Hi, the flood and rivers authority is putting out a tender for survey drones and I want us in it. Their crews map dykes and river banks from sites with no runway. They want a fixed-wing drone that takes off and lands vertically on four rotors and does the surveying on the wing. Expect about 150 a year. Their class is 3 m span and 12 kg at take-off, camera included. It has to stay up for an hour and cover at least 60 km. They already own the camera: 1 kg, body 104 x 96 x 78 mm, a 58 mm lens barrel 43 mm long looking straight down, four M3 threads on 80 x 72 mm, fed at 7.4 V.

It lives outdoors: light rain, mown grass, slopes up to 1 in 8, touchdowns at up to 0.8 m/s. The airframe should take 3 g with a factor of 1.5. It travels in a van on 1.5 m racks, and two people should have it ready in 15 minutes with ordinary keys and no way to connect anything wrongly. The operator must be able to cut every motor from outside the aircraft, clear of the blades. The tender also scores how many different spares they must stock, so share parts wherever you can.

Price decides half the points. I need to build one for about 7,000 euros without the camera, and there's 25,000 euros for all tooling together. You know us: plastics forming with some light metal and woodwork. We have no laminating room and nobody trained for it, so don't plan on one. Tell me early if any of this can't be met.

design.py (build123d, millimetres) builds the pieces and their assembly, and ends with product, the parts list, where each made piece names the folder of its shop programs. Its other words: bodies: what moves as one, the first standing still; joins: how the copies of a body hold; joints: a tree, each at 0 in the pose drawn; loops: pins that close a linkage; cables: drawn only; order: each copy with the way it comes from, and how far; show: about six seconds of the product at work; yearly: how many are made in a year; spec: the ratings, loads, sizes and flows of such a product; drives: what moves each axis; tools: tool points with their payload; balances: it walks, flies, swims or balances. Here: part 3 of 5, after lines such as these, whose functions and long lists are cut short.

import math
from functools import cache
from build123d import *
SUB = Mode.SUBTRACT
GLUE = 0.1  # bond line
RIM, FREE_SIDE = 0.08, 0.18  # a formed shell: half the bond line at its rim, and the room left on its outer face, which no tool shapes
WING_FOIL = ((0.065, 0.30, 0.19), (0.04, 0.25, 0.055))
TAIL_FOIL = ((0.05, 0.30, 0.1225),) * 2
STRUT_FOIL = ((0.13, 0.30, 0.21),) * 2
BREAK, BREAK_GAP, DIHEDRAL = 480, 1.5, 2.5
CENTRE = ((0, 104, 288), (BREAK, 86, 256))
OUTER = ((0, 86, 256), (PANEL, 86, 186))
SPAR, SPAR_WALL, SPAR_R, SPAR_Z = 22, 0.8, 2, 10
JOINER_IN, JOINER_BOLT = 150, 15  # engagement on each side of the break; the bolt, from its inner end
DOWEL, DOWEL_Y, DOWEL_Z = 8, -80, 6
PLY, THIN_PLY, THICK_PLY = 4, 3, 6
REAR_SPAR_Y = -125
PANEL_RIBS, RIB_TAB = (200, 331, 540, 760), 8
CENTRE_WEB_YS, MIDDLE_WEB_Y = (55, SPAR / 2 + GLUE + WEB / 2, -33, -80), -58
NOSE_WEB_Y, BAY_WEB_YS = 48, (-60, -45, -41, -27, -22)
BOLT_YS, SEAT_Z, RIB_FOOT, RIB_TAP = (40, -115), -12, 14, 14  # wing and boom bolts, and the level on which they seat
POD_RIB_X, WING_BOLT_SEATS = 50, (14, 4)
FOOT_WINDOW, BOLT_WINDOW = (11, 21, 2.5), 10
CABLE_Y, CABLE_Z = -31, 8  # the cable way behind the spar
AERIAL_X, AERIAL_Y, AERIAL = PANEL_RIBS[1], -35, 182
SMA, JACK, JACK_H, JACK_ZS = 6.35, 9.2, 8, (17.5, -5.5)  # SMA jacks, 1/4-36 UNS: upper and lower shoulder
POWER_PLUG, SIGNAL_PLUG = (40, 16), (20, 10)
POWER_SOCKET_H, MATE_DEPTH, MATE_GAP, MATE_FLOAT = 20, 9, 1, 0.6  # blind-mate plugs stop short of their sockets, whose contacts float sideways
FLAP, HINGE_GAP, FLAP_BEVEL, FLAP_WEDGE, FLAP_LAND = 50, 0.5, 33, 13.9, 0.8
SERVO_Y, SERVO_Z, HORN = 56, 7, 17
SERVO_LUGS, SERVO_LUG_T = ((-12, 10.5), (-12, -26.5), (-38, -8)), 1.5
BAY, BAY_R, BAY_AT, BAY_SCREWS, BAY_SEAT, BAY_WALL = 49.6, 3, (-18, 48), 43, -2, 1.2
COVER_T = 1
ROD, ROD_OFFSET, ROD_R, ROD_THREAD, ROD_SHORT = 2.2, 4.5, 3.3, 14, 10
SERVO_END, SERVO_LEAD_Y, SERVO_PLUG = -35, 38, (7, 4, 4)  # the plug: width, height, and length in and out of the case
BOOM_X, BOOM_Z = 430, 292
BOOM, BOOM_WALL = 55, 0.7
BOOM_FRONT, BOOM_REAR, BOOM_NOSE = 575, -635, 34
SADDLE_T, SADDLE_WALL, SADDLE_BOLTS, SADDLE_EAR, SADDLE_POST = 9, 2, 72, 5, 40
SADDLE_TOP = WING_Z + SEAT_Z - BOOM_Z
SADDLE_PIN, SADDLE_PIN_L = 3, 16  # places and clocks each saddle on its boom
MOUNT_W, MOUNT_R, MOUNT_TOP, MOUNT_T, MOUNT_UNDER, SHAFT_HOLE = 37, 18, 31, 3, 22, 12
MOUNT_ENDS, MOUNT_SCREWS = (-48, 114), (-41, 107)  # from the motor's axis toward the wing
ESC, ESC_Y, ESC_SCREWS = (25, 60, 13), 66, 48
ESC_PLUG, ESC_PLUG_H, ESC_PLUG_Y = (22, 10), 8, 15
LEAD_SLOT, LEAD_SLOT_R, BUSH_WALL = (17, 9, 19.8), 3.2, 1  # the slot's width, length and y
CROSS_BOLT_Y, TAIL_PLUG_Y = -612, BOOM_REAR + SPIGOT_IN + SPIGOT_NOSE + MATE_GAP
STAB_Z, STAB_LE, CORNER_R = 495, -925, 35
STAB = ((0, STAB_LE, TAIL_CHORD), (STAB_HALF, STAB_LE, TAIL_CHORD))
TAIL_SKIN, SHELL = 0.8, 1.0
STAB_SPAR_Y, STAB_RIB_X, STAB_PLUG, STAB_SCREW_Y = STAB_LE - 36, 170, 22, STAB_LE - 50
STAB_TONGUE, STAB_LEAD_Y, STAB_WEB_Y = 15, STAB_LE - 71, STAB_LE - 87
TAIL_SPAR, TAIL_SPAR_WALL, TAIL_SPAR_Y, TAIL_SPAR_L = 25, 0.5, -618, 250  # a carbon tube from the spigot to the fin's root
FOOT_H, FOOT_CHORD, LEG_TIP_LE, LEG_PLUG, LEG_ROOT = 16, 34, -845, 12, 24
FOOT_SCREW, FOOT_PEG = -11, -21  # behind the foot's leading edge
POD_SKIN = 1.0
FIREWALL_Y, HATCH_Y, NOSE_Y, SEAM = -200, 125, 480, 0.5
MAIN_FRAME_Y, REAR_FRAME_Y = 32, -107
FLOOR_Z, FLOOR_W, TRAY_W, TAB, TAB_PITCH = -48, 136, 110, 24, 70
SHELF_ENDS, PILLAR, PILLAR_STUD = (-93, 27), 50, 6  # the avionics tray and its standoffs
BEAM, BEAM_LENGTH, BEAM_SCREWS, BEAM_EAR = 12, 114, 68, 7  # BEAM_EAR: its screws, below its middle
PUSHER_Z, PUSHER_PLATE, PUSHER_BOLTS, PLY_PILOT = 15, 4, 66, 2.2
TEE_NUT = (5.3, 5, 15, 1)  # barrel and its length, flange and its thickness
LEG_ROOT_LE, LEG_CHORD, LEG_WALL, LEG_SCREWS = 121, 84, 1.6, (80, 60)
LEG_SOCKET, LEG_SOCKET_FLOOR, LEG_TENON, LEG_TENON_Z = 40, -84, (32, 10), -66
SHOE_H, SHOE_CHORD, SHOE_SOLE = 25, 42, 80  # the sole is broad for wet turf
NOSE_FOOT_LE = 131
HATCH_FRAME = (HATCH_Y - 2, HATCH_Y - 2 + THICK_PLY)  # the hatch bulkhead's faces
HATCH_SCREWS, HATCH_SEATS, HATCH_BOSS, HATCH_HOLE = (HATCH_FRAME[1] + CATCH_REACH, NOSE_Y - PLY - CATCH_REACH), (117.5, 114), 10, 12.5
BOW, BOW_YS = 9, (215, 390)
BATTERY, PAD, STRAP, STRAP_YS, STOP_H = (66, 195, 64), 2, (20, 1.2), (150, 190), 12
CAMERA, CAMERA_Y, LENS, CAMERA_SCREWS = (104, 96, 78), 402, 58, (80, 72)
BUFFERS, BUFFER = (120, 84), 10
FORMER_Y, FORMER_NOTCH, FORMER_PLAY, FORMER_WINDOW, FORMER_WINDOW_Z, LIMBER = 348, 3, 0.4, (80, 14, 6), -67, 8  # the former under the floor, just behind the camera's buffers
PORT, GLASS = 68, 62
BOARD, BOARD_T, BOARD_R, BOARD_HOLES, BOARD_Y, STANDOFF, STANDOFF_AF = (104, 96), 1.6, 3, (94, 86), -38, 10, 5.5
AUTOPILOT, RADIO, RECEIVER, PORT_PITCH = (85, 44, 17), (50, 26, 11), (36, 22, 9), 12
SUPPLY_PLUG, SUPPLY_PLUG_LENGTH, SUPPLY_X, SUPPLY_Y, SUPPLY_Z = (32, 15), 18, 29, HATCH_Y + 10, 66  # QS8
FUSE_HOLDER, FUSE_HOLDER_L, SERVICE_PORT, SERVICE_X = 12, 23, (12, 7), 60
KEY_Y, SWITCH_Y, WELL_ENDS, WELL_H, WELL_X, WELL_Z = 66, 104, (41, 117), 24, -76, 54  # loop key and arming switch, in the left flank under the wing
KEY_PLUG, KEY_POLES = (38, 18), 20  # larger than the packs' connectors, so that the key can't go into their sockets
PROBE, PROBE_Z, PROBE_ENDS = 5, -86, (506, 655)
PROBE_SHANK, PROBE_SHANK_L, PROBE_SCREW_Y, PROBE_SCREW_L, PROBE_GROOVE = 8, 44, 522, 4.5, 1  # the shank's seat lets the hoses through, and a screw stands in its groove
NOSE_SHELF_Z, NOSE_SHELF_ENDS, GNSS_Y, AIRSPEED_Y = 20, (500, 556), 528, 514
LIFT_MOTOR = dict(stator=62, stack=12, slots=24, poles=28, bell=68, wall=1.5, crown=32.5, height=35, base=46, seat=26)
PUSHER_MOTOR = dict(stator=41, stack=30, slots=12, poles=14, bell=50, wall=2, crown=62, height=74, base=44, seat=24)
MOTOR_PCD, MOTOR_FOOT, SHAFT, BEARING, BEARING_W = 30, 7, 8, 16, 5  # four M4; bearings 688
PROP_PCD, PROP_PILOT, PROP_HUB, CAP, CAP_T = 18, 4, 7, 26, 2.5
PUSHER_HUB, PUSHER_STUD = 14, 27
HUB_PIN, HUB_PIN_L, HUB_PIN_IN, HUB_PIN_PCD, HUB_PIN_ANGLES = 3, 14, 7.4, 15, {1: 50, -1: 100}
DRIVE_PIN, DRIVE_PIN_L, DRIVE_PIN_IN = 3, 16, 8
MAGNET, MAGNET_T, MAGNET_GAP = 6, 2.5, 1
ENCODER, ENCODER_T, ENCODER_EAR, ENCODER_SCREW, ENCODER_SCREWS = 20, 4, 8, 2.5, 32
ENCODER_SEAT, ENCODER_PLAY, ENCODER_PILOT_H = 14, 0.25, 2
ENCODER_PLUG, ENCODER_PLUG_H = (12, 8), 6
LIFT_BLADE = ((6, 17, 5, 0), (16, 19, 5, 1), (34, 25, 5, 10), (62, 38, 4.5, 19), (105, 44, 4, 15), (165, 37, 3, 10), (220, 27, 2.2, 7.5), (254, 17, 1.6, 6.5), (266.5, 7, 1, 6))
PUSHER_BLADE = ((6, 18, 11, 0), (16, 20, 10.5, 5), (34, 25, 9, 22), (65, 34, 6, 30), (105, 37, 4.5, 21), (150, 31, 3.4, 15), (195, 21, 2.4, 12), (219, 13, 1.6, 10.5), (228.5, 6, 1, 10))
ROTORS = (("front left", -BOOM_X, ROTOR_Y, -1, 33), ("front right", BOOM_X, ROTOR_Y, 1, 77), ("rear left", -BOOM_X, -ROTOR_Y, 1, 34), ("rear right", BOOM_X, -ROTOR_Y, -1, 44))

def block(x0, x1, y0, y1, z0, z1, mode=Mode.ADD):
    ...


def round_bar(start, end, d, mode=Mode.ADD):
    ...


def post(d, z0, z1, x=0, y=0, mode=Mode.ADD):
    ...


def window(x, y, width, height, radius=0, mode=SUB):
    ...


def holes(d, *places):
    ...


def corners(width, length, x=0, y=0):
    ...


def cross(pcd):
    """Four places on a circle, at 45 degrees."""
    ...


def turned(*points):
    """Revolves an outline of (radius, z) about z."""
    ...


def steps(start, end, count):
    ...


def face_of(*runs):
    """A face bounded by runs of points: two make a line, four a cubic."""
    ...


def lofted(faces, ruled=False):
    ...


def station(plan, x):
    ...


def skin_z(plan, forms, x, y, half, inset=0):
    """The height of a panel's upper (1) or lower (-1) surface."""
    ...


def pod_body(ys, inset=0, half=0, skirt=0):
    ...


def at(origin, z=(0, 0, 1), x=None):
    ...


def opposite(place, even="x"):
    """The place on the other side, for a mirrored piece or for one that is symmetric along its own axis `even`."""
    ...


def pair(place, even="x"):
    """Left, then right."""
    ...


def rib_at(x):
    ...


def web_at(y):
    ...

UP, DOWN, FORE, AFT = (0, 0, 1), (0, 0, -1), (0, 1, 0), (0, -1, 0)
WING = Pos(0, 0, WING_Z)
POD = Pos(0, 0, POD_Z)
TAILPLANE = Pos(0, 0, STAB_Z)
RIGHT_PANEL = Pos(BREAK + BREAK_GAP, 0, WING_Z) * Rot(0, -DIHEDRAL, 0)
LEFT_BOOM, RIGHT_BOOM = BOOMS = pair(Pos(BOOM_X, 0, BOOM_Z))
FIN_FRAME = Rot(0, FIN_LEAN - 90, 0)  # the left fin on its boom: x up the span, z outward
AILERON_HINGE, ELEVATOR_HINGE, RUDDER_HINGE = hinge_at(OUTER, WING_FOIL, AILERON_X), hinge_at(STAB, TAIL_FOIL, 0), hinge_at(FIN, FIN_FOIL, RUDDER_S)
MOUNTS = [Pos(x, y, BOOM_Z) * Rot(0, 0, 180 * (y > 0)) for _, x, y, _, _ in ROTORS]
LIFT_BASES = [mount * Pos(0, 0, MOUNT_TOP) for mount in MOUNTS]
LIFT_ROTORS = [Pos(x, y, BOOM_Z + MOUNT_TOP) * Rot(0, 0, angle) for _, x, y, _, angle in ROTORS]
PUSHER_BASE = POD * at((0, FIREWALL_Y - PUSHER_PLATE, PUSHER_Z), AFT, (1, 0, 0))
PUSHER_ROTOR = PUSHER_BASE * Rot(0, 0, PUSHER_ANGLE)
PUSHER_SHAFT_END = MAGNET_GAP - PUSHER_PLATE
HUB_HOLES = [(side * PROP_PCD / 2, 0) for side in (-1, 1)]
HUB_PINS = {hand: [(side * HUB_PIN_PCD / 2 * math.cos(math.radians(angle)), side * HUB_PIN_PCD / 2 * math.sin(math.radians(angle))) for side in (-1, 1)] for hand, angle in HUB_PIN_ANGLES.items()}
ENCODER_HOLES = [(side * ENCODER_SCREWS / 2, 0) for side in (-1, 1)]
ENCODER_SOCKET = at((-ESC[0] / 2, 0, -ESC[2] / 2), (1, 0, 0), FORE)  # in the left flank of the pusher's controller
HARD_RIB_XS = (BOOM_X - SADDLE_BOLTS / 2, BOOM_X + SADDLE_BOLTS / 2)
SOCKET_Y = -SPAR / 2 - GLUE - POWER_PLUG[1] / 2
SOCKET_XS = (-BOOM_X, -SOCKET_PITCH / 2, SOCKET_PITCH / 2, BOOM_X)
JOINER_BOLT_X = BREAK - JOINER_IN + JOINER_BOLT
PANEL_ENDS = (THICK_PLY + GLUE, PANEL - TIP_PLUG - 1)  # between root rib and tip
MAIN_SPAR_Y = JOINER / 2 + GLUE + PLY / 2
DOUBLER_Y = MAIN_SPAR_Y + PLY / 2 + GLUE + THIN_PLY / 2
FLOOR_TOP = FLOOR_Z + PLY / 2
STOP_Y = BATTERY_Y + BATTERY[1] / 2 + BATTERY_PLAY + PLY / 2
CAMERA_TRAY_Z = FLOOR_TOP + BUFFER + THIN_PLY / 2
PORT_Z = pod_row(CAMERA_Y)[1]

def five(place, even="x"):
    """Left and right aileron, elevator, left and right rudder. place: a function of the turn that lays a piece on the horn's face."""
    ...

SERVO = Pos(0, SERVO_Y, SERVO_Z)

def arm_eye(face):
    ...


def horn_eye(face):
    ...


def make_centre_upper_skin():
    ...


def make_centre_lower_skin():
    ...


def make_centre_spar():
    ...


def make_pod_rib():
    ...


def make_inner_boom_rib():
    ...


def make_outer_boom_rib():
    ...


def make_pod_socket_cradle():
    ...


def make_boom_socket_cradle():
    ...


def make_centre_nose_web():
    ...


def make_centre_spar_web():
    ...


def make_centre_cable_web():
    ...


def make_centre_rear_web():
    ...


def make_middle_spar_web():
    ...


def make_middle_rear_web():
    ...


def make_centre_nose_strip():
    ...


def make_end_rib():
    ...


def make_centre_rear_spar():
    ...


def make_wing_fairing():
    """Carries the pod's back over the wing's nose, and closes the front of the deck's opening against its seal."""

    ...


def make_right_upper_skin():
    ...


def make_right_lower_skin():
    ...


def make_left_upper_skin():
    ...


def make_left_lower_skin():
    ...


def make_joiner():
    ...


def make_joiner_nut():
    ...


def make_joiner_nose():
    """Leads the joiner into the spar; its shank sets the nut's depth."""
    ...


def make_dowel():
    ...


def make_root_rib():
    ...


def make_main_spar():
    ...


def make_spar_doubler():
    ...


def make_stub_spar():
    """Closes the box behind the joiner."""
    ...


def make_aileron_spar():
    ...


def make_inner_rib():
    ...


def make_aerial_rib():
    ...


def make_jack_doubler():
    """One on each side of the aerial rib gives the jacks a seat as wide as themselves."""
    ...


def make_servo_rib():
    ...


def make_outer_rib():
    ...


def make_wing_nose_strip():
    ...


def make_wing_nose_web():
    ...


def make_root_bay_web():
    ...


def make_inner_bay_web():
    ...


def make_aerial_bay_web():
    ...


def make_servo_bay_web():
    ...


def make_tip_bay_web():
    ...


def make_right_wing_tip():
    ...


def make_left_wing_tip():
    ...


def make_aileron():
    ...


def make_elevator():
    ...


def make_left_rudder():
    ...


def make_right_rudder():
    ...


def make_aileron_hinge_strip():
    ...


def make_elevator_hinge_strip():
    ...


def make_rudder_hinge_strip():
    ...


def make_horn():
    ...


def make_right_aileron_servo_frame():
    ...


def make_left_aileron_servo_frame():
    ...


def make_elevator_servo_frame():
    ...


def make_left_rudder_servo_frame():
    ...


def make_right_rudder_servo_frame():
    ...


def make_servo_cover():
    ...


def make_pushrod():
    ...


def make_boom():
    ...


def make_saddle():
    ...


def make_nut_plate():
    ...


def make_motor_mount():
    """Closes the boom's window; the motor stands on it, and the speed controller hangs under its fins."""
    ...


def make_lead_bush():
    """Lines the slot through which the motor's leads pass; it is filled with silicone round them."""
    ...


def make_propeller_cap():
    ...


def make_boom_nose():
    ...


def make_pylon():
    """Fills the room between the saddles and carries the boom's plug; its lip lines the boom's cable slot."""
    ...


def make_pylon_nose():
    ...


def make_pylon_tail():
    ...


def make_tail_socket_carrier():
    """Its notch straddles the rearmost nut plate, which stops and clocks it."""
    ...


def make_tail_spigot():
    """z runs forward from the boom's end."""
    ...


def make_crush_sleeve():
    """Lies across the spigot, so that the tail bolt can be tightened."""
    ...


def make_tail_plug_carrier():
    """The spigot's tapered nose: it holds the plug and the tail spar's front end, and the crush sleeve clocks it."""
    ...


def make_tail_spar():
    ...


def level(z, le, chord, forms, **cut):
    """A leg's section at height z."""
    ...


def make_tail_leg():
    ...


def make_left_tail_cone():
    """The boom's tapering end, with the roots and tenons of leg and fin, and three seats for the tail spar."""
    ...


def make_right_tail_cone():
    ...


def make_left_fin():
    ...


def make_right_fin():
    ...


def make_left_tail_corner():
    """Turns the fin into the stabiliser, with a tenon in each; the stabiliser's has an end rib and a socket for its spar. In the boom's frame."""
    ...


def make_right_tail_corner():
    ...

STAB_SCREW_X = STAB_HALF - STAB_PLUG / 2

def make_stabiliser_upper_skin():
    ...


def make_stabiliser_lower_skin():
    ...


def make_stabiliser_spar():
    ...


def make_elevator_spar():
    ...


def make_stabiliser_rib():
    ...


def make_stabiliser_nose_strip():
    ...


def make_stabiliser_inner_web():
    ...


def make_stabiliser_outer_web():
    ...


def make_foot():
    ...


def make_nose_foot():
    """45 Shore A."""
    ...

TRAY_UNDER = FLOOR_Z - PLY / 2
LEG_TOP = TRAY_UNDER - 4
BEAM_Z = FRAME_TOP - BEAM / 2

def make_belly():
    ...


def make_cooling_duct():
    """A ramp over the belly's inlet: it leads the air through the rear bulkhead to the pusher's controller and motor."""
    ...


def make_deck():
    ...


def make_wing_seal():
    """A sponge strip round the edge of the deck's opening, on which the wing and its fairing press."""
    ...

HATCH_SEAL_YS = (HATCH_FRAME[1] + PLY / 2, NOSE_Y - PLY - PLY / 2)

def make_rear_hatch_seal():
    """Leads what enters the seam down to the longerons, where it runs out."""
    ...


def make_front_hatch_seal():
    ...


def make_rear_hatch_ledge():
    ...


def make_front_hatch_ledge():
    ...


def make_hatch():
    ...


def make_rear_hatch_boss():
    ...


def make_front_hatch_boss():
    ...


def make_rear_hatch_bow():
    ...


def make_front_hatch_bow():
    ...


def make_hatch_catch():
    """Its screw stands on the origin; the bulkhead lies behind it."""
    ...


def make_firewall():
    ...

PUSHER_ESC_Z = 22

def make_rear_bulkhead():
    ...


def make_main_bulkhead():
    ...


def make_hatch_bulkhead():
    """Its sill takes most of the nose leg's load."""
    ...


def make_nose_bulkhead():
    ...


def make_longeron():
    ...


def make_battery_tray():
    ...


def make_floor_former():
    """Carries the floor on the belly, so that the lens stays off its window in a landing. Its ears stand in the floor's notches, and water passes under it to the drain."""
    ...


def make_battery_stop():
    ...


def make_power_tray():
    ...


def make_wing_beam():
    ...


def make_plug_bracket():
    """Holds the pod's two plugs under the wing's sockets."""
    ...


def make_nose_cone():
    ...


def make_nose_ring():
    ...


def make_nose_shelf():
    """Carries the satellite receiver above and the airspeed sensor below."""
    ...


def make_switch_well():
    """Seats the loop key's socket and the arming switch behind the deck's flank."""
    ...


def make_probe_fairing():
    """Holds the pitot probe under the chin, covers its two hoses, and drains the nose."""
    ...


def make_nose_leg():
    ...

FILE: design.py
def make_leg_socket():
    """A closed box, tenoned into two bulkheads: the leg's root stands in its sleeve, and the leg's screws only keep it from dropping out."""
    rear, front, half = MAIN_FRAME_Y + PLY / 2 + GLUE, HATCH_FRAME[0] - GLUE, LEG_SOCKET / 2
    root = lambda inset: level(LEG_SOCKET_FLOOR, LEG_ROOT_LE, LEG_CHORD, STRUT_FOIL, inset=inset)
    with BuildPart() as box:
        block(-half, half, rear, front, LEG_SOCKET_FLOOR, TRAY_UNDER)
        block(SHELL - half, half - SHELL, rear + LEG_WALL, front - LEG_WALL, LEG_SOCKET_FLOOR + LEG_WALL, TRAY_UNDER - SHELL, SUB)
        extrude(root(-1.5), TRAY_UNDER - LEG_SOCKET_FLOOR, dir=UP)
        block(-3, 3, rear, LEG_ROOT_LE - LEG_CHORD + 1, LEG_SOCKET_FLOOR, TRAY_UNDER)
        for shift in (0, -0.3):
            extrude(Pos(0, shift, 0) * root(-0.2), LEG_TOP - LEG_SOCKET_FLOOR, dir=UP, mode=SUB)
        for y in LEG_SCREWS:
            post(4.5, LEG_TOP, TRAY_UNDER, y=y, mode=SUB)
        for y0, y1 in ((rear - PLY, rear), (front, front + THICK_PLY)):
            block(-LEG_TENON[0] / 2, LEG_TENON[0] / 2, y0, y1, LEG_TENON_Z - LEG_TENON[1] / 2, LEG_TENON_Z + LEG_TENON[1] / 2)
        for side in (-1, 1):
            for y in steps(rear + 16, front - 16, 2):
                round_bar((side * half, y, LEG_TENON_Z), (side * (half - 2), y, LEG_TENON_Z), 14, SUB)
    return box.part


def make_window_bezel():
    with BuildPart() as bezel:
        post(PORT + 8, PORT_Z, PORT_Z + 8, y=CAMERA_Y)
        add(pod_body(steps(CAMERA_Y - 50, CAMERA_Y + 50, 4), POD_SKIN + GLUE, -1), mode=Mode.INTERSECT)
        post(PORT - 0.4, PORT_Z, PORT_Z + 8, y=CAMERA_Y)
        post(GLASS - 8, PORT_Z, PORT_Z + 8, y=CAMERA_Y, mode=SUB)
        post(GLASS + 2, PORT_Z + 1.5, PORT_Z + 8, y=CAMERA_Y, mode=SUB)
    return bezel.part


def make_power_board():
    with BuildPart() as board:
        with BuildSketch():
            RectangleRounded(*BOARD, BOARD_R)
            holes(3.2, *corners(*BOARD_HOLES))
        extrude(amount=BOARD_T)
    return board.part


# ---------------------------------------------------------------- bought units


def motor_base(size):
    top = size["crown"] - 5.5
    with BuildPart() as base:
        with BuildSketch():
            Circle(size["base"] / 2)
            with PolarLocations(size["base"] / 2, 4):
                Circle(8.5, mode=SUB)
            holes(4, *cross(MOTOR_PCD))
        extrude(amount=MOTOR_FOOT)
        post(BEARING + 4, 0, top)
        post(BEARING - 2, 0, top, mode=SUB)
        for z0, z1 in ((0, 2 + BEARING_W), (top - BEARING_W, top)):
            post(BEARING, z0, z1, mode=SUB)
    return base.part


def motor_windings(size):
    """The wound teeth."""
    r, root, slots = size["stator"] / 2, 0.29 * size["stator"], size["slots"]
    with BuildPart() as stator:
        with Locations((0, 0, (MOTOR_FOOT + size["crown"] - 2.5) / 2)):
            Cylinder(r, size["stack"])
            Cylinder(r - 1.5, size["stack"], mode=SUB)
            with PolarLocations(r, slots, 180 / slots):
                Box(4, 1.6, size["stack"], mode=SUB)
            Cylinder(root + 1, size["stack"])
            with PolarLocations((root + r - 1) / 2, slots):
                Box(r - 1 - root, 6 * root / slots, size["stack"] + 7)
            Cylinder(BEARING / 2 + 2, size["stack"], mode=SUB)
    return stator.part


def motor_bell(size):
    """The bell with its magnets and its shaft."""
    r, gap, crown, wall, poles = size["bell"] / 2, size["stator"] / 2 + 0.3, size["crown"], size["wall"], size["poles"]
    with BuildPart() as bell:
        turned((r - wall, MOTOR_FOOT + 1), (r, MOTOR_FOOT + 1), (r, crown - 1.5), (r - 1.5, crown), (size["seat"] / 2, crown), (size["seat"] / 2, size["height"]), (0, size["height"]),
               (0, 0.3), (SHAFT / 2, 0.3), (SHAFT / 2, 1.2), (3, 1.2), (3, 1.95), (SHAFT / 2, 1.95), (SHAFT / 2, crown - 5.5), (SHAFT / 2 + 1, crown - 5.5), (SHAFT / 2 + 1, crown - 5),
               (size["seat"] / 2, crown - 5), (size["seat"] / 2, crown - 2.5), (r - wall, crown - 2.5))
        with Locations((0, 0, (MOTOR_FOOT + crown - 2.5) / 2)), PolarLocations((gap + r - 1) / 2, poles):
            Box(r - 1 - gap, 4.2 * gap / poles, size["stack"])
        with Locations((0, 0, crown - 1)), PolarLocations((size["seat"] / 2 + gap) / 2, 6):
            Cylinder((gap - size["seat"] / 2) / 2 - 1.2, 4, mode=SUB)
    return bell.part


def make_lift_motor_base():
    return motor_base(LIFT_MOTOR)


def make_lift_motor_windings():
    return motor_windings(LIFT_MOTOR)


def make_lift_motor_bell():
    seat = LIFT_MOTOR["height"]
    with BuildPart() as bell:
        add(motor_bell(LIFT_MOTOR))
        post(PROP_PILOT, seat, seat + PROP_HUB - 1)
        for side in (-1, 1):
            post(3, seat - 7.5, seat, side * PROP_PCD / 2, mode=SUB)
        for x, y in (*HUB_PINS[1], *HUB_PINS[-1]):  # bored for both hands, and pinned for one
            post(HUB_PIN + 0.05, seat - 7.5, seat, x, y, SUB)
    return bell.part


def make_pusher_motor_base():
    return motor_base(PUSHER_MOTOR)


def make_pusher_motor_windings():
    return motor_windings(PUSHER_MOTOR)


def make_pusher_motor_bell():
    seat = PUSHER_MOTOR["height"]
    with BuildPart() as bell:
        add(motor_bell(PUSHER_MOTOR))
        post(8, seat, seat + PUSHER_STUD)
        for x, y in HUB_HOLES:
            post(DRIVE_PIN + 0.05, seat - DRIVE_PIN_IN, seat, x, y, SUB)
        post(SHAFT, PUSHER_SHAFT_END, 1)
        post(MAGNET, PUSHER_SHAFT_END, PUSHER_SHAFT_END + MAGNET_T, mode=SUB)
    return bell.part


def make_encoder_magnet():
    with BuildPart() as magnet:
        post(MAGNET, 0, MAGNET_T)
    return magnet.part


def make_pusher_encoder():
    """z = 0 is the face by which it is screwed on; its pilot centres it in the pusher mount."""
    with BuildPart() as encoder:
        with BuildSketch():
            Circle(ENCODER / 2)
            SlotCenterToCenter(ENCODER_SCREWS, ENCODER_EAR)
            holes(2.9, *ENCODER_HOLES)
        extrude(amount=ENCODER_T)
        post(ENCODER_SEAT - ENCODER_PLAY, -ENCODER_PILOT_H, 0)
        chamfer(encoder.edges().group_by(Axis.Z)[0], 0.5)
        post(SHAFT + 2, -ENCODER_PILOT_H, 0, mode=SUB)
    return encoder.part


def ring(bore, outside, height):
    with BuildPart() as piece:
        post(outside, 0, height)
        post(bore, 0, height, mode=SUB)
    return piece.part


def make_motor_bearing():
    inner, outer = SHAFT / 2 + 0.02, BEARING / 2
    with BuildPart() as bearing:
        shield = [(inner + 1.3, 0), (inner + 1.3, 0.3), (outer - 1, 0.3), (outer - 1, 0)]
        turned((inner, 0), *shield, (outer, 0), (outer, BEARING_W), *[(r, BEARING_W - z) for r, z in shield[::-1]], (inner, BEARING_W))
    return bearing.part


def make_motor_circlip():
    return ring(6, 11, 0.7)


def propeller(rows, hand, hub, bore, pull=1):
    """Two blades along x. hand: 1 if it turns anticlockwise about z; pull: 1 if it then pulls toward +z."""

    def section(r, chord, thick, angle):
        nose, tail = hand * chord * 0.45, -hand * chord * 0.55
        back, face = [[(nose, 0), (nose, side * thick * 0.62), (0, side * thick * 0.68), (tail, side * 0.25)] for side in (1, -1)]
        return Plane.YZ.offset(r) * Pos(0, hub / 2) * Rot(0, 0, hand * pull * angle) * face_of(back, (back[3], face[3]), face[::-1])

    with BuildPart() as prop:
        with PolarLocations(0, 2):
            add(lofted([section(*row) for row in rows]))
        post(CAP + 2, 0, hub)
        post(bore, 0, hub, mode=SUB)
        for x, y in HUB_HOLES:
            post(3.2, 0, hub, x, y, SUB)
    return prop.part


def lift_propeller(hand):
    with BuildPart() as prop:
        add(propeller(LIFT_BLADE, hand, PROP_HUB, PROP_PILOT + 0.05))
        for x, y in HUB_PINS[hand]:
            post(HUB_PIN + 0.2, 0, PROP_HUB, x, y, SUB)
    return prop.part


def make_clockwise_propeller():
    return lift_propeller(-1)


def make_anticlockwise_propeller():
    return lift_propeller(1)


def make_pusher_propeller():
    return propeller(PUSHER_BLADE, 1, PUSHER_HUB, 8.05, pull=-1)  # its drag tightens the nut


def speed_controller(fins):
    """z = 0 is the face by which it is screwed on."""
    width, length, height = ESC
    with BuildPart() as esc:
        with BuildSketch():
            RectangleRounded(width, length, 2)
        extrude(amount=-height)
        for end in (-1, 1):
            post(3, -6, 0, y=end * ESC_SCREWS / 2, mode=SUB)
        for k in range(fins):
            block(-10.5 + 4 * k, -9.5 + 4 * k, -20, 20, -height - 7, -height)
    return esc.part


def make_lift_speed_controller():
    with BuildPart() as esc:
        add(speed_controller(0))
        extrude(Pos(0, ESC_PLUG_Y, -ESC[2]) * plug_nose(ESC_PLUG), MATE_DEPTH, mode=SUB)
    return esc.part


def make_controller_plug():
    return plug(ESC_PLUG, ESC_PLUG_H)


def make_pusher_speed_controller():
    with BuildPart() as esc:
        add(speed_controller(6))
        extrude(ENCODER_SOCKET * plug_nose(ENCODER_PLUG), MATE_DEPTH, mode=SUB)
    return esc.part


def make_encoder_plug():
    return plug(ENCODER_PLUG, ENCODER_PLUG_H)


def plug_nose(size, play=0):
    """Keyed by its slanting ends."""
    with BuildSketch() as nose:
        Trapezoid(size[0] - 4 - 2 * play, size[1] - 4 - 2 * play, 75)
        fillet(nose.vertices(), 1.2)
    return nose.sketch

def socket(size, length):
    """z = 0 is the mating face; the socket lies above it."""
    with BuildPart() as half:
        block(-size[0] / 2, size[0] / 2, -size[1] / 2, size[1] / 2, 0, length)
        extrude(plug_nose(size), MATE_DEPTH, mode=SUB)
    return half.part


def plug(size, length, blind=False):
    """Its nose reaches up into the socket."""
    gap = MATE_GAP * blind
    with BuildPart() as half:
        block(-size[0] / 2, size[0] / 2, -size[1] / 2, size[1] / 2, -gap, -length)
        extrude(Pos(0, 0, -gap) * plug_nose(size, MATE_FLOAT if blind else -0.015), gap + MATE_DEPTH - MATE_GAP)
        chamfer(half.edges().group_by(Axis.Z)[-1], 1)
    return half.part


def make_power_socket():
    return socket(POWER_PLUG, POWER_SOCKET_H)


def make_power_plug():
    return plug(POWER_PLUG, 12, blind=True)


def make_signal_socket():
    return socket(SIGNAL_PLUG, 12)


def make_signal_plug():
    return plug(SIGNAL_PLUG, 10, blind=True)


def servo_plug_section(tight=0):
    """Keyed by two bevelled corners."""
    width, height, _ = SERVO_PLUG
    with BuildSketch(Plane.YZ.offset(SERVO_END)) as section:
        window(SERVO_LEAD_Y - SERVO_Y, 0, width + tight, height + tight, mode=Mode.ADD)
        chamfer(section.vertices().group_by(Axis.Y)[-1], 1)
    return section.sketch


def make_servo_plug():
    with BuildPart() as half:
        extrude(servo_plug_section(0.03), SERVO_PLUG[2], both=True)
    return half.part


def make_servo_case():
    """About the output's axis, which is x; the arm swings in x = 0."""
    with BuildPart() as case:
        block(SERVO_END, -4.5, -23, 7, -5, 5)
        extrude(servo_plug_section(), SERVO_PLUG[2], mode=SUB)
        round_bar((-4.5, 0, 0), (-3.5, 0, 0), 9)
        round_bar((-7, 0, 0), (-3.5, 0, 0), 5.1, SUB)
        with BuildSketch():
            with Locations(*SERVO_LUGS):
                RectangleRounded(6.4, 7.4, 1.5)
                Circle(1.2, mode=SUB)
        extrude(amount=SERVO_LUG_T / 2, both=True)
    return case.part


def make_servo_output():
    with BuildPart() as output:
        round_bar((-6.9, 0, 0), (-3, 0, 0), 5)  # 25-tooth spline
        round_bar((-3.4, 0, 0), (1, 0, 0), 8)
        round_bar((1, 0, 0), (2.4, 0, 0), 4.5)
        with BuildSketch(Plane.YZ):
            Polygon((-3.6, 0), (-2.8, -HORN), (2.8, -HORN), (3.6, 0), align=None)
            with Locations((0, -HORN)):
                Circle(2.9)
            holes(ROD + 0.1, (0, -HORN))
        extrude(amount=1, both=True)
    return output.part


def make_pushrod_keeper():
    return ring(ROD - 0.09, 5.5, 1)


def make_ball_link():
    with BuildPart() as link:
        round_bar((-1.7, 0, 0), (1.7, 0, 0), 8.5)
        round_bar((0, 3.6, 0), (0, ROD_SHORT + 9, 0), 4.6)
        Sphere(2.78, mode=SUB)
        round_bar((0, ROD_SHORT - 2, 0), (0, ROD_SHORT + 9, 0), 2.5, SUB)
    return link.part


def make_link_ball():
    with BuildPart() as ball:
        Sphere(2.75, rotation=(0, 90, 0))
        round_bar((1 - ROD_OFFSET, 0, 0), (ROD_OFFSET - 1, 0, 0), 3.4)
        round_bar((-5, 0, 0), (5, 0, 0), 2.05, SUB)
    return ball.part


def make_aerial_jack():
    with BuildPart() as jack:
        block(-JACK / 2, JACK / 2, -JACK / 2, JACK / 2, -JACK_H, 0)
        post(SMA, 0, 7)
    return jack.part


def make_aerial():
    with BuildPart() as aerial:
        turned((SMA / 2, 0), (4.5, 0), (4.5, 22), (3.3, 30), (2.8, AERIAL - 1.5), (1.5, AERIAL), (0, AERIAL), (0, 8), (SMA / 2, 8))
    return aerial.part


def make_pitot_probe():
    length, groove, r = PROBE_ENDS[1] - PROBE_ENDS[0], PROBE_SCREW_Y - PROBE_ENDS[0], PROBE_SHANK / 2
    neck = [(r, groove - 1.2), (r - PROBE_GROOVE - 0.5, groove - 1.2), (r - PROBE_GROOVE - 0.5, groove + 1.2), (r, groove + 1.2)]
    with BuildPart() as probe:
        turned((1, 0), (r, 0), *neck, (r, PROBE_SHANK_L), (PROBE / 2, PROBE_SHANK_L + 5), (PROBE / 2, length - 5), (1.4, length), (1, length))
    return probe.part


def case(width, length, height, radius=2):
    with BuildPart() as unit:
        with BuildSketch():
            RectangleRounded(width, length, radius)
        extrude(amount=height)
    return unit.part


def make_battery():
    return case(*BATTERY, 4)


def make_battery_strap():
    height = PLY + PAD + BATTERY[2]
    with BuildPart() as strap:
        with BuildSketch(Plane.XZ):
            window(0, height / 2, 2 * (BATTERY[0] + STRAP[1]), height + 2 * STRAP[1], STRAP[1], Mode.ADD)
            window(0, height / 2, 2 * BATTERY[0], height)
        extrude(amount=STRAP[0] / 2, both=True)
    return strap.part


def make_survey_camera():
    with BuildPart() as camera:
        add(case(*CAMERA, 8))
        post(LENS, PORT_Z + 11 - CAMERA_TRAY_Z - THIN_PLY / 2, 0)
        for x, y in corners(*CAMERA_SCREWS):
            post(3, 0, 7, x, y, SUB)
    return camera.part


def make_camera_window():
    with BuildPart() as glass:
        post(GLASS, 0, 2)
    return glass.part


def make_camera_buffer():
    with BuildPart() as buffer:
        post(BUFFER, 0, BUFFER)
        post(4, -10, BUFFER + 10)
    return buffer.part


def with_sockets(width, length, height, count, rows=(1,)):
    with BuildPart() as unit:
        add(case(width, length, height))
        with Locations(*[(0, row * (length / 2 - 5), height) for row in rows]), GridLocations(PORT_PITCH, 1, count, 1):
            Box(9.5, 4.2, 8, mode=SUB)
    return unit.part


def make_autopilot():
    return with_sockets(*AUTOPILOT, 6, (-1, 1))


def make_telemetry_radio():
    return with_sockets(*RADIO, 1)


def make_control_receiver():
    return with_sockets(*RECEIVER, 1)


def make_satellite_receiver():
    return case(50, 50, 14, 20)


def make_airspeed_sensor():
    return with_sockets(24, 18, 9, 1)


def make_supply_socket():
    return socket(SUPPLY_PLUG, SUPPLY_PLUG_LENGTH)


def make_key_socket():
    return socket(KEY_PLUG, SUPPLY_PLUG_LENGTH)


def make_battery_plug():
    return plug(SUPPLY_PLUG, SUPPLY_PLUG_LENGTH)


def make_loop_key():
    """Closes the motors' circuit through the fuse in its grip; it is pulled to cut all five."""
    with BuildPart() as key:
        add(plug(KEY_PLUG, 10))
        with BuildSketch(Plane.XZ):
            window(0, -19, 42, 18, 4, Mode.ADD)
        extrude(amount=8, both=True)
    return key.part


def make_fuse_holder():
    """z = 0 is the panel's face."""
    with BuildPart() as holder:
        turned((0, -FUSE_HOLDER_L), (FUSE_HOLDER / 2, -FUSE_HOLDER_L), (FUSE_HOLDER / 2, 0), (8, 0), (8, 2), (5.5, 2), (5.5, 10), (0, 10))
    return holder.part


def make_service_socket():
    """z = 0 is the panel's face."""
    width, height = SERVICE_PORT
    with BuildPart() as port:
        block(-width / 2, width / 2, -height / 2, height / 2, -12, 0)
        add(case(width + 4, height + 4, 1.5))
        with BuildSketch(Plane.XY.offset(1.5)):
            SlotOverall(8.4, 2.6)  # USB-C
        extrude(amount=-6.5, mode=SUB)
    return port.part


def make_arming_switch():
    with BuildPart() as switch:
        block(-3, 3, -0.3, 0.3, -19, -14)
        post(11, -14, -PLY)
        post(8, -PLY, 5.5)
        post(5, 5.5, 9)
    return switch.part


def make_switch_nut():
    with BuildPart() as nut:
        with BuildSketch():
            RegularPolygon(13 / 2, 6, major_radius=False)
            Circle(8 / 2, mode=SUB)
        extrude(amount=4)
    return nut.part


# ---------------------------------------------------------------- standard fasteners

HEADS = {"ISO4762": {2: (3.8, 2), 2.5: (4.5, 2.5), 3: (5.5, 3), 4: (7, 4), 5: (8.5, 5)}, "ISO7380": {3: (5.7, 1.65), 4: (7.6, 2.2), 5: (9.5, 2.75)}, "TAPPING": {2.2: (4.2, 1.8), 2.9: (5.5, 2.4)}}
NUTS = {2: (4, 1.6, 1.6), 2.5: (5, 2, 2), 4: (7, 3.2, 5), 8: (13, 6.8, 9.2)}  # across flats, height of the hexagon, height in all


@cache
def make_screw(standard, d, length):
    with BuildPart() as screw:
        if standard == "ISO10642":
            turned((0, -length), (d / 2, -length), (d / 2, -0.62 * d), (1.12 * d, 0), (0, 0))
            high = 0
        else:
            head, high = HEADS[standard][d]
            crown = [(head / 2, 0.9 * high), (0.45 * head, high)] if standard == "ISO4762" else [(head / 2, 0.2 * high), (0.42 * head, 0.65 * high), (0.28 * head, high)]
            turned((0, -length), (0.4 * d, -length), (d / 2, 0.12 * d - length), (d / 2, 0), (head / 2, 0), *crown, (0, high))
        with BuildSketch(Plane.XY.offset(high)):
            RegularPolygon(0.36 * d, 6)
        extrude(amount=-0.35 * d, mode=SUB)
    return screw.part


@cache
def make_nut(d):
    flats, hexagon, high = NUTS[d]
    with BuildPart() as nut:
        with BuildSketch():
            RegularPolygon(flats / 2, 6, major_radius=False)
        extrude(amount=hexagon)
        post(0.93 * flats, 0, high)
        post(d, 0, high, mode=SUB)
    return nut.part


def make_pusher_washer():
    return ring(8.4, 16, 1.6)


def make_tee_nut():
    barrel, length, head, high = TEE_NUT
    with BuildPart() as nut:
        turned((2, -length), (barrel / 2, -length), (barrel / 2, 0), (head / 2, 0), (head / 2, high), (2, high))
    return nut.part


def make_insert():
    with BuildPart() as insert:
        post(5, -8, 0)
        post(4, -8, 0, mode=SUB)
    return insert.part


def parallel_pin(d, length):
    with BuildPart() as pin:
        post(d, 0, length)
        chamfer(pin.edges().filter_by(GeomType.CIRCLE), 0.3)
    return pin.part


def make_saddle_pin():
    return parallel_pin(SADDLE_PIN, SADDLE_PIN_L)


def make_drive_pin():
    return parallel_pin(DRIVE_PIN, DRIVE_PIN_L)


def make_hub_pin():
    return parallel_pin(HUB_PIN, HUB_PIN_L)


def make_bolt_hole_plug():
    r = BOLT_WINDOW / 2
    with BuildPart() as bung:
        turned((0, -3), (r - 0.5, -3), (r + 0.3, -2), (r + 0.3, 0), (r + 2, 0), (r + 1.5, 0.8), (0, 1))
    return bung.part


def standoff(length):
    up = (Align.CENTER, Align.CENTER, Align.MIN)
    with BuildPart() as body:
        Cylinder(0.59 * STANDOFF_AF, length, align=up)
        chamfer(body.edges().filter_by(GeomType.CIRCLE), 0.08 * STANDOFF_AF)
        with BuildSketch():
            RegularPolygon(STANDOFF_AF / 2, 6, major_radius=False, rotation=30)
        extrude(amount=length, mode=Mode.INTERSECT)
        post(3, length - 10, length, mode=SUB)
    return body.part


def make_standoff():
    return standoff(STANDOFF)


def make_tray_standoff():
    with BuildPart() as pillar:
        add(standoff(PILLAR))
        post(3, -PILLAR_STUD, 0)
    return pillar.part


def make_thumb_screw():
    with BuildPart() as screw:
        turned((0, -16), (2, -16), (2, 0), (7.5, 0), (8, 0.5), (8, 3), (7.5, 3.5), (0, 3.5))
    return screw.part


# ---------------------------------------------------------------- assembly


def each(places, *local):
    return [place * spot for place in places for spot in local]


def copies(part, places):
    return [place * part for place in places]


FLIP = Rot(180, 0, 0)
PANELS, FINS = pair(RIGHT_PANEL), pair(LEFT_BOOM * FIN_FRAME)
JOINERS = pair(WING * Pos(BREAK, 0, SPAR_Z), "y")
SIGNAL_PLACES = [*pair(WING * at((BREAK, CABLE_Y, CABLE_Z), (-1, 0, 0), FORE)), *each(BOOMS, at((0, TAIL_PLUG_Y, 0), FORE, (1, 0, 0)))]
POWER_PLACES = [WING * Pos(x, SOCKET_Y, SEAT_Z) * Rot(0, 0, 180 * (x == -BOOM_X)) for x in SOCKET_XS]  # the left boom's is turned round, so that the booms can't be swapped
JACKS = [*pair(RIGHT_PANEL * Pos(AERIAL_X, AERIAL_Y, JACK_ZS[1]) * FLIP), RIGHT_PANEL * Pos(AERIAL_X, AERIAL_Y, JACK_ZS[0])]
FEET = [*each(BOOMS, Pos(0, LEG_TIP_LE, FOOT_H - BOOM_Z)), Pos(0, NOSE_FOOT_LE, SHOE_H)]
SEATS = each(LIFT_ROTORS, Pos(0, 0, LIFT_MOTOR["height"]))
PUSHER_SEAT = PUSHER_ROTOR * Pos(0, 0, PUSHER_MOTOR["height"])
ENCODER_PLACE = PUSHER_BASE * Pos(0, 0, -PUSHER_PLATE) * FLIP
PUSHER_ESC = POD * at((0, REAR_FRAME_Y - PLY / 2, PUSHER_ESC_Z), FORE, (1, 0, 0))
CATCHES = [POD * Pos(0, y, seat - HATCH_BOSS) * Rot(0, 0, turn) for y, seat, turn in zip(HATCH_SCREWS, HATCH_SEATS, (0, 180))]
BUFFER_PLACES = [POD * Pos(x, y, FLOOR_TOP) for x, y in corners(*BUFFERS, 0, CAMERA_Y)]
STANDOFFS = [POD * Pos(x, y, FLOOR_TOP) for x, y in corners(*BOARD_HOLES, 0, BOARD_Y)]
CAMERA_PLACE = POD * Pos(0, CAMERA_Y, CAMERA_TRAY_Z)
SHELF_TOP = FLOOR_TOP + STANDOFF + BOARD_T + PILLAR + THIN_PLY
AUTOPILOT_AT, RADIO_AT, RECEIVER_AT = (0, -68, SHELF_TOP), (18.5, 12, SHELF_TOP), (-25.5, 12, SHELF_TOP)
SUPPLY_PLACES = [*[POD * at((side * SUPPLY_X, SUPPLY_Y, SUPPLY_Z), AFT, (1, 0, 0)) for side in (-1, 1)], POD * at((WELL_X, KEY_Y, WELL_Z), (1, 0, 0), FORE)]
SWITCH_PLACE = POD * at((WELL_X - PLY, SWITCH_Y, WELL_Z), (-1, 0, 0), FORE)
ALONG_X = Rot(0, 90, 0)
CENTRE_NOSE = WING * at(((BREAK - THIN_PLY) / 2, station(CENTRE, (BREAK - THIN_PLY) / 2)[0], 0), UP, (BREAK, CENTRE[1][1] - CENTRE[0][1], 0))


def in_panels(place, even="z"):
    return pair(RIGHT_PANEL * place, even)


def on_upper_skin(x, y):
    rear, front = [skin_z(CENTRE, WING_FOIL, x, y + end * BOLT_WINDOW / 2, 1) for end in (-1, 1)]
    return WING * at((x, y, (rear + front) / 2), (0, rear - front, BOLT_WINDOW), (1, 0, 0))


def bearings(bases, size):
    return each(bases, Pos(0, 0, 2), Pos(0, 0, size["crown"] - 5.5 - BEARING_W))


def by_kit(*places):
    """Several copies for each linkage, linkage by linkage."""
    return [place for group in zip(*places) for place in group]


if __name__ == "__main__":
    surfaces, servo_frames = five(lambda face: face), five(lambda face: Location())
    assembly = Compound(children=[
        WING * make_centre_upper_skin(),  # Centre upper skin-1
        WING * make_centre_lower_skin(),  # Centre lower skin-1
        WING * Pos(0, 0, SPAR_Z) * make_centre_spar(),  # Centre spar-1
        *copies(make_pod_rib(), pair(WING * rib_at(POD_RIB_X), "z")),  # Pod rib
        *copies(make_inner_boom_rib(), pair(WING * rib_at(HARD_RIB_XS[0]), "z")),  # Inner boom rib
        *copies(make_outer_boom_rib(), pair(WING * rib_at(HARD_RIB_XS[1]), "z")),  # Outer boom rib
        *copies(make_end_rib(), pair(WING * rib_at(BREAK - THIN_PLY / 2), "z")),  # End rib
        WING * web_at(REAR_SPAR_Y - THIN_PLY / 2) * make_centre_rear_spar(),  # Centre rear spar-1
        WING * make_pod_socket_cradle(),  # Pod socket cradle-1
        *copies(make_boom_socket_cradle(), pair(WING * Pos(BOOM_X, 0, 0))),  # Boom socket cradle
        *copies(make_centre_nose_strip(), pair(CENTRE_NOSE)),  # Centre nose strip
        WING * web_at(CENTRE_WEB_YS[0]) * make_centre_nose_web(),  # Centre nose web-1
        *copies(make_centre_spar_web(), pair(WING * web_at(CENTRE_WEB_YS[1]), "z")),  # Centre spar web
        *copies(make_centre_cable_web(), pair(WING * web_at(CENTRE_WEB_YS[2]), "z")),  # Centre cable web
        *copies(make_centre_rear_web(), pair(WING * web_at(CENTRE_WEB_YS[3]), "z")),  # Centre rear web
        WING * web_at(CENTRE_WEB_YS[1]) * make_middle_spar_web(),  # Middle spar web-1
        WING * web_at(MIDDLE_WEB_Y) * make_middle_rear_web(),  # Middle rear web-1
        WING * make_wing_fairing(),  # Wing fairing-1
        *copies(make_power_socket(), POWER_PLACES),  # Power socket
        *copies(make_power_plug(), POWER_PLACES),  # Power plug
        *copies(make_signal_socket(), SIGNAL_PLACES),  # Signal socket
        *copies(make_signal_plug(), SIGNAL_PLACES),  # Signal plug
        *copies(make_screw("ISO4762", 5, 35), pair(WING * Pos(POD_RIB_X, BOLT_YS[0], WING_BOLT_SEATS[0]))),  # Front wing bolt
        *copies(make_screw("ISO4762", 5, 25), pair(WING * Pos(POD_RIB_X, BOLT_YS[1], WING_BOLT_SEATS[1]))),  # Rear wing bolt
        *copies(make_bolt_hole_plug(), [place for y in BOLT_YS for place in pair(on_upper_skin(POD_RIB_X, y))]),  # Bolt hole plug
        PANELS[0] * make_left_upper_skin(),  # Left upper skin-1
        PANELS[0] * make_left_lower_skin(),  # Left lower skin-1
        PANELS[0] * make_left_wing_tip(),  # Left wing tip-1
        PANELS[1] * make_right_upper_skin(),  # Right upper skin-1
        PANELS[1] * make_right_lower_skin(),  # Right lower skin-1
        PANELS[1] * make_right_wing_tip(),  # Right wing tip-1
        *copies(make_joiner(), JOINERS),  # Joiner
        *copies(make_joiner_nut(), each(JOINERS, rib_at(JOINER_BOLT - JOINER_IN))),  # Joiner nut
        *copies(make_joiner_nose(), each(JOINERS, rib_at(-JOINER_IN))),  # Joiner nose
        *copies(make_screw("ISO4762", 5, 16), pair(WING * Pos(JOINER_BOLT_X, 0, SPAR_Z - SPAR / 2) * FLIP)),  # Joiner bolt
        *copies(make_dowel(), pair(WING * at((BREAK + BREAK_GAP + THICK_PLY + 0.05, DOWEL_Y, DOWEL_Z), (-1, 0, 0)))),  # Dowel
        *copies(make_root_rib(), in_panels(rib_at(THICK_PLY / 2))),  # Root rib
        *copies(make_main_spar(), in_panels(web_at(MAIN_SPAR_Y))),  # Main spar
        *copies(make_spar_doubler(), in_panels(web_at(DOUBLER_Y))),  # Spar doubler
        *copies(make_stub_spar(), in_panels(web_at(-MAIN_SPAR_Y))),  # Stub spar
        *copies(make_aileron_spar(), in_panels(AILERON_HINGE * web_at(HINGE_GAP + THIN_PLY / 2))),  # Aileron spar
        *copies(make_inner_rib(), in_panels(rib_at(PANEL_RIBS[0]))),  # Inner rib
        *copies(make_aerial_rib(), in_panels(rib_at(PANEL_RIBS[1]))),  # Aerial rib
        *copies(make_jack_doubler(), by_kit(*[in_panels(rib_at(AERIAL_X + side * (THIN_PLY + GLUE))) for side in (-1, 1)])),  # Jack doubler
        *copies(make_servo_rib(), in_panels(rib_at(PANEL_RIBS[2]))),  # Servo rib
        *copies(make_outer_rib(), in_panels(rib_at(PANEL_RIBS[3]))),  # Outer rib
        *copies(make_wing_nose_strip(), in_panels(Pos(sum(PANEL_ENDS) / 2, OUTER[0][1], 0), "x")),  # Wing nose strip
        *copies(make_wing_nose_web(), in_panels(web_at(NOSE_WEB_Y))),  # Wing nose web
        *copies(make_root_bay_web(), in_panels(web_at(BAY_WEB_YS[0]))),  # Root bay web
        *copies(make_inner_bay_web(), in_panels(web_at(BAY_WEB_YS[1]))),  # Inner bay web
        *copies(make_aerial_bay_web(), in_panels(web_at(BAY_WEB_YS[2]))),  # Aerial bay web
        *copies(make_servo_bay_web(), in_panels(web_at(BAY_WEB_YS[3]))),  # Servo bay web
        *copies(make_tip_bay_web(), in_panels(web_at(BAY_WEB_YS[4]))),  # Tip bay web
        *copies(make_aerial_jack(), JACKS),  # Aerial jack
        *copies(make_aerial(), JACKS),  # Aerial
        *copies(make_aileron(), surfaces[:2]),  # Aileron
        surfaces[2] * make_elevator(),  # Elevator-1
        surfaces[3] * make_left_rudder(),  # Left rudder-1
        surfaces[4] * make_right_rudder(),  # Right rudder-1
        *copies(make_aileron_hinge_strip(), surfaces[:2]),  # Aileron hinge strip
        surfaces[2] * make_elevator_hinge_strip(),  # Elevator hinge strip-1
        *copies(make_rudder_hinge_strip(), surfaces[3:]),  # Rudder hinge strip
        servo_frames[0] * make_left_aileron_servo_frame(),  # Left aileron servo frame-1
        servo_frames[1] * make_right_aileron_servo_frame(),  # Right aileron servo frame-1
        servo_frames[2] * make_elevator_servo_frame(),  # Elevator servo frame-1
        servo_frames[3] * make_left_rudder_servo_frame(),  # Left rudder servo frame-1
        servo_frames[4] * make_right_rudder_servo_frame(),  # Right rudder servo frame-1
        *copies(make_horn(), surfaces),  # Horn
        *copies(make_servo_case(), five(lambda face: SERVO, "z")),  # Servo case
        *copies(make_servo_output(), five(lambda face: SERVO * face, "y")),  # Servo output
        *copies(make_servo_plug(), five(lambda face: SERVO, "z")),  # Servo plug
        *copies(make_screw("TAPPING", 2.2, 6.5), by_kit(*[five(lambda face: SERVO * Pos(x, y, -SERVO_LUG_T / 2) * FLIP) for x, y in SERVO_LUGS])),  # Servo screw
        *copies(make_servo_cover(), five(lambda face: Pos(0, 0, BAY_SEAT - COVER_T / 2), "z")),  # Servo cover
        *copies(make_screw("TAPPING", 2.2, 6.5), by_kit(*[five(lambda face: Pos(x, y, BAY_SEAT - COVER_T) * FLIP) for x, y in corners(BAY_SCREWS, BAY_SCREWS, *BAY_AT)])),  # Cover screw
        *copies(make_pushrod(), five(arm_eye, "z")),  # Pushrod
        *copies(make_pushrod_keeper(), five(lambda face: arm_eye(face) * ALONG_X * Pos(0, 0, -2.1))),  # Pushrod keeper
        *copies(make_nut(2.5), five(lambda face: horn_eye(face) * at((0, ROD_SHORT + 9, 0), FORE))),  # Rod nut
        *copies(make_ball_link(), five(horn_eye)),  # Ball link
        *copies(make_link_ball(), five(horn_eye)),  # Link ball
        *copies(make_screw("ISO4762", 2, 12), five(lambda face: horn_eye(face) * ALONG_X * Pos(0, 0, ROD_OFFSET - 1))),  # Link screw
        *copies(make_nut(2), five(lambda face: horn_eye(face) * ALONG_X * FLIP * Pos(0, 0, ROD_OFFSET + 1))),  # Link nut
        *copies(make_boom(), BOOMS),  # Boom
        *copies(make_saddle(), each(BOOMS, *[web_at(y) for y in BOLT_YS])),  # Saddle
        *copies(make_saddle_pin(), each(BOOMS, *[Pos(0, y, SADDLE_TOP - SADDLE_PIN_L) for y in BOLT_YS])),  # Saddle pin
        *copies(make_screw("ISO4762", 5, 16), each(BOOMS, *[Pos(side * SADDLE_BOLTS / 2, y, SADDLE_TOP - SADDLE_EAR) * FLIP for y in BOLT_YS for side in (-1, 1)])),  # Boom bolt
        *copies(make_pylon(), BOOMS),  # Pylon
        *copies(make_pylon_nose(), BOOMS),  # Pylon nose
        *copies(make_pylon_tail(), BOOMS),  # Pylon tail
        *copies(make_boom_nose(), each(BOOMS, at((0, BOOM_FRONT, 0), FORE, (1, 0, 0)))),  # Boom nose
        *copies(make_tail_socket_carrier(), BOOMS),  # Tail socket carrier
        *copies(make_nut_plate(), each(MOUNTS, *[web_at(y) for y in MOUNT_SCREWS])),  # Nut plate
        *copies(make_motor_mount(), MOUNTS),  # Motor mount
        *copies(make_lead_bush(), each(LIFT_BASES, Pos(0, LEAD_SLOT[2], -MOUNT_T))),  # Lead bush
        *copies(make_screw("ISO7380", 5, 12), each(LIFT_BASES, *[Pos(0, y, 0) for y in MOUNT_SCREWS])),  # Mount screw
        *copies(make_lift_speed_controller(), each(LIFT_BASES, Pos(0, ESC_Y, -MOUNT_T))),  # Lift speed controller
        *copies(make_controller_plug(), each(LIFT_BASES, Pos(0, ESC_Y + ESC_PLUG_Y, -MOUNT_T - ESC[2]))),  # Controller plug
        *copies(make_screw("ISO7380", 3, 8), each(LIFT_BASES, *[Pos(0, ESC_Y + end * ESC_SCREWS / 2, 0) for end in (-1, 1)])),  # Controller screw
        *copies(make_lift_motor_base(), LIFT_BASES),  # Lift motor base
        *copies(make_lift_motor_windings(), LIFT_BASES),  # Lift motor windings
        *copies(make_motor_bearing(), bearings(LIFT_BASES, LIFT_MOTOR)),  # Lift motor bearing
        *copies(make_lift_motor_bell(), LIFT_ROTORS),  # Lift motor bell
        *copies(make_motor_circlip(), each(LIFT_ROTORS, Pos(0, 0, 1.22))),  # Lift motor circlip
        *copies(make_screw("ISO4762", 4, 10), each(LIFT_BASES, *[Pos(x, y, -MOUNT_T) * FLIP for x, y in cross(MOTOR_PCD)])),  # Motor screw
        *copies(make_hub_pin(), [seat * Pos(x, y, -HUB_PIN_IN) for seat, rotor in zip(SEATS, ROTORS) for x, y in HUB_PINS[rotor[3]]]),  # Hub pin
        *copies(make_clockwise_propeller(), [seat for seat, rotor in zip(SEATS, ROTORS) if rotor[3] < 0]),  # Clockwise propeller
        *copies(make_anticlockwise_propeller(), [seat for seat, rotor in zip(SEATS, ROTORS) if rotor[3] > 0]),  # Anticlockwise propeller
        *copies(make_propeller_cap(), each(SEATS, Pos(0, 0, PROP_HUB))),  # Propeller cap
        *copies(make_screw("ISO4762", 3, 16), each(SEATS, *[Pos(side * PROP_PCD / 2, 0, PROP_HUB + CAP_T) for side in (-1, 1)])),  # Propeller screw
        *copies(make_tail_spigot(), each(BOOMS, at((0, BOOM_REAR, 0), FORE, (1, 0, 0)))),  # Tail spigot
        *copies(make_tail_plug_carrier(), BOOMS),  # Tail plug carrier
        *copies(make_tail_spar(), each(BOOMS, at((0, TAIL_SPAR_Y, 0), AFT))),  # Tail spar
        *copies(make_crush_sleeve(), each(BOOMS, Pos(0, CROSS_BOLT_Y, 0))),  # Crush sleeve
        *copies(make_screw("ISO4762", 4, 65), each(BOOMS, Pos(0, CROSS_BOLT_Y, BOOM / 2))),  # Tail bolt
        *copies(make_nut(4), each(BOOMS, Pos(0, CROSS_BOLT_Y, -BOOM / 2) * FLIP)),  # Tail nut
        LEFT_BOOM * make_left_tail_cone(),  # Left tail cone-1
        RIGHT_BOOM * make_right_tail_cone(),  # Right tail cone-1
        *copies(make_tail_leg(), BOOMS),  # Tail leg
        FINS[0] * make_left_fin(),  # Left fin-1
        FINS[1] * make_right_fin(),  # Right fin-1
        LEFT_BOOM * make_left_tail_corner(),  # Left tail corner-1
        RIGHT_BOOM * make_right_tail_corner(),  # Right tail corner-1
        TAILPLANE * make_stabiliser_upper_skin(),  # Stabiliser upper skin-1
        TAILPLANE * make_stabiliser_lower_skin(),  # Stabiliser lower skin-1
        TAILPLANE * web_at(STAB_SPAR_Y) * make_stabiliser_spar(),  # Stabiliser spar-1
        TAILPLANE * ELEVATOR_HINGE * web_at(HINGE_GAP + THIN_PLY / 2) * make_elevator_spar(),  # Elevator spar-1
        *copies(make_stabiliser_rib(), pair(TAILPLANE * rib_at(STAB_RIB_X), "z")),  # Stabiliser rib
        TAILPLANE * Pos(0, STAB_LE, 0) * make_stabiliser_nose_strip(),  # Stabiliser nose strip-1
        *copies(make_stabiliser_inner_web(), pair(TAILPLANE * web_at(STAB_WEB_Y), "z")),  # Stabiliser inner web
        *copies(make_stabiliser_outer_web(), pair(TAILPLANE * web_at(STAB_WEB_Y), "z")),  # Stabiliser outer web
        *copies(make_screw("TAPPING", 2.9, 13), pair(TAILPLANE * Pos(STAB_SCREW_X, STAB_SCREW_Y, skin_z(STAB, TAIL_FOIL, 0, STAB_SCREW_Y + 2, -1) - FREE_SIDE) * FLIP)),  # Stabiliser screw
        *copies(make_foot(), FEET[:2]),  # Foot
        FEET[2] * make_nose_foot(),  # Nose foot-1
        *copies(make_screw("TAPPING", 2.2, 9.5), each(FEET, Pos(0, FOOT_SCREW, -3) * FLIP)),  # Foot screw
        POD * make_belly(),  # Belly-1
        POD * make_cooling_duct(),  # Cooling duct-1

        POD * make_deck(),  # Deck-1
        POD * make_wing_seal(),  # Wing seal-1
        POD * make_hatch(),  # Hatch-1
        POD * make_rear_hatch_boss(),  # Rear hatch boss-1
        POD * make_front_hatch_boss(),  # Front hatch boss-1
        POD * web_at(BOW_YS[0]) * make_rear_hatch_bow(),  # Rear hatch bow-1
        POD * web_at(BOW_YS[1]) * make_front_hatch_bow(),  # Front hatch bow-1
        POD * web_at(HATCH_SEAL_YS[0]) * make_rear_hatch_seal(),  # Rear hatch seal-1
        POD * web_at(HATCH_SEAL_YS[1]) * make_front_hatch_seal(),  # Front hatch seal-1
        POD * web_at(HATCH_SEAL_YS[0]) * make_rear_hatch_ledge(),  # Rear hatch ledge-1
        POD * web_at(HATCH_SEAL_YS[1]) * make_front_hatch_ledge(),  # Front hatch ledge-1
        *copies(make_hatch_catch(), CATCHES),  # Hatch catch
        *copies(make_insert(), [*CATCHES, *[POD * Pos(0, y, LEG_TOP) for y in LEG_SCREWS]]),  # Insert
        *copies(make_thumb_screw(), each(CATCHES, Pos(0, 0, HATCH_BOSS))),  # Thumb screw
        POD * web_at(FIREWALL_Y + THICK_PLY / 2) * make_firewall(),  # Firewall-1
        POD * web_at(REAR_FRAME_Y) * make_rear_bulkhead(),  # Rear bulkhead-1
        POD * web_at(MAIN_FRAME_Y) * make_main_bulkhead(),  # Main bulkhead-1
        POD * web_at(sum(HATCH_FRAME) / 2) * make_hatch_bulkhead(),  # Hatch bulkhead-1
        POD * web_at(NOSE_Y - PLY / 2) * make_nose_bulkhead(),  # Nose bulkhead-1
        *copies(make_longeron(), [opposite(POD, "z"), POD]),  # Longeron
        POD * Pos(0, 0, FLOOR_Z) * make_battery_tray(),  # Battery tray-1
        POD * web_at(FORMER_Y) * make_floor_former(),  # Floor former-1
        POD * Pos(0, 0, FLOOR_TOP) * web_at(STOP_Y) * make_battery_stop(),  # Battery stop-1
        POD * Pos(0, 0, FLOOR_Z) * make_power_tray(),  # Power tray-1
        *copies(make_wing_beam(), [POD * Pos(0, 0, BEAM_Z) * web_at(y) for y in BOLT_YS]),  # Wing beam
        *copies(make_screw("ISO7380", 4, 12), [place for y, out in ((MAIN_FRAME_Y - PLY / 2, AFT), (REAR_FRAME_Y + PLY / 2, FORE)) for place in pair(POD * at((BEAM_SCREWS / 2, y, BEAM_Z - BEAM_EAR), out))]),  # Beam screw
        POD * make_plug_bracket(),  # Plug bracket-1
        POD * make_leg_socket(),  # Leg socket-1
        POD * make_nose_leg(),  # Nose leg-1
        *copies(make_screw("ISO10642", 4, 16), [POD * Pos(0, y, FLOOR_TOP) for y in LEG_SCREWS]),  # Leg screw
        POD * make_nose_cone(),  # Nose cone-1
        POD * web_at(NOSE_Y + THICK_PLY / 2) * make_nose_ring(),  # Nose ring-1
        POD * Pos(0, 0, NOSE_SHELF_Z - THIN_PLY / 2) * make_nose_shelf(),  # Nose shelf-1
        POD * make_switch_well(),  # Switch well-1
        POD * make_probe_fairing(),  # Probe fairing-1
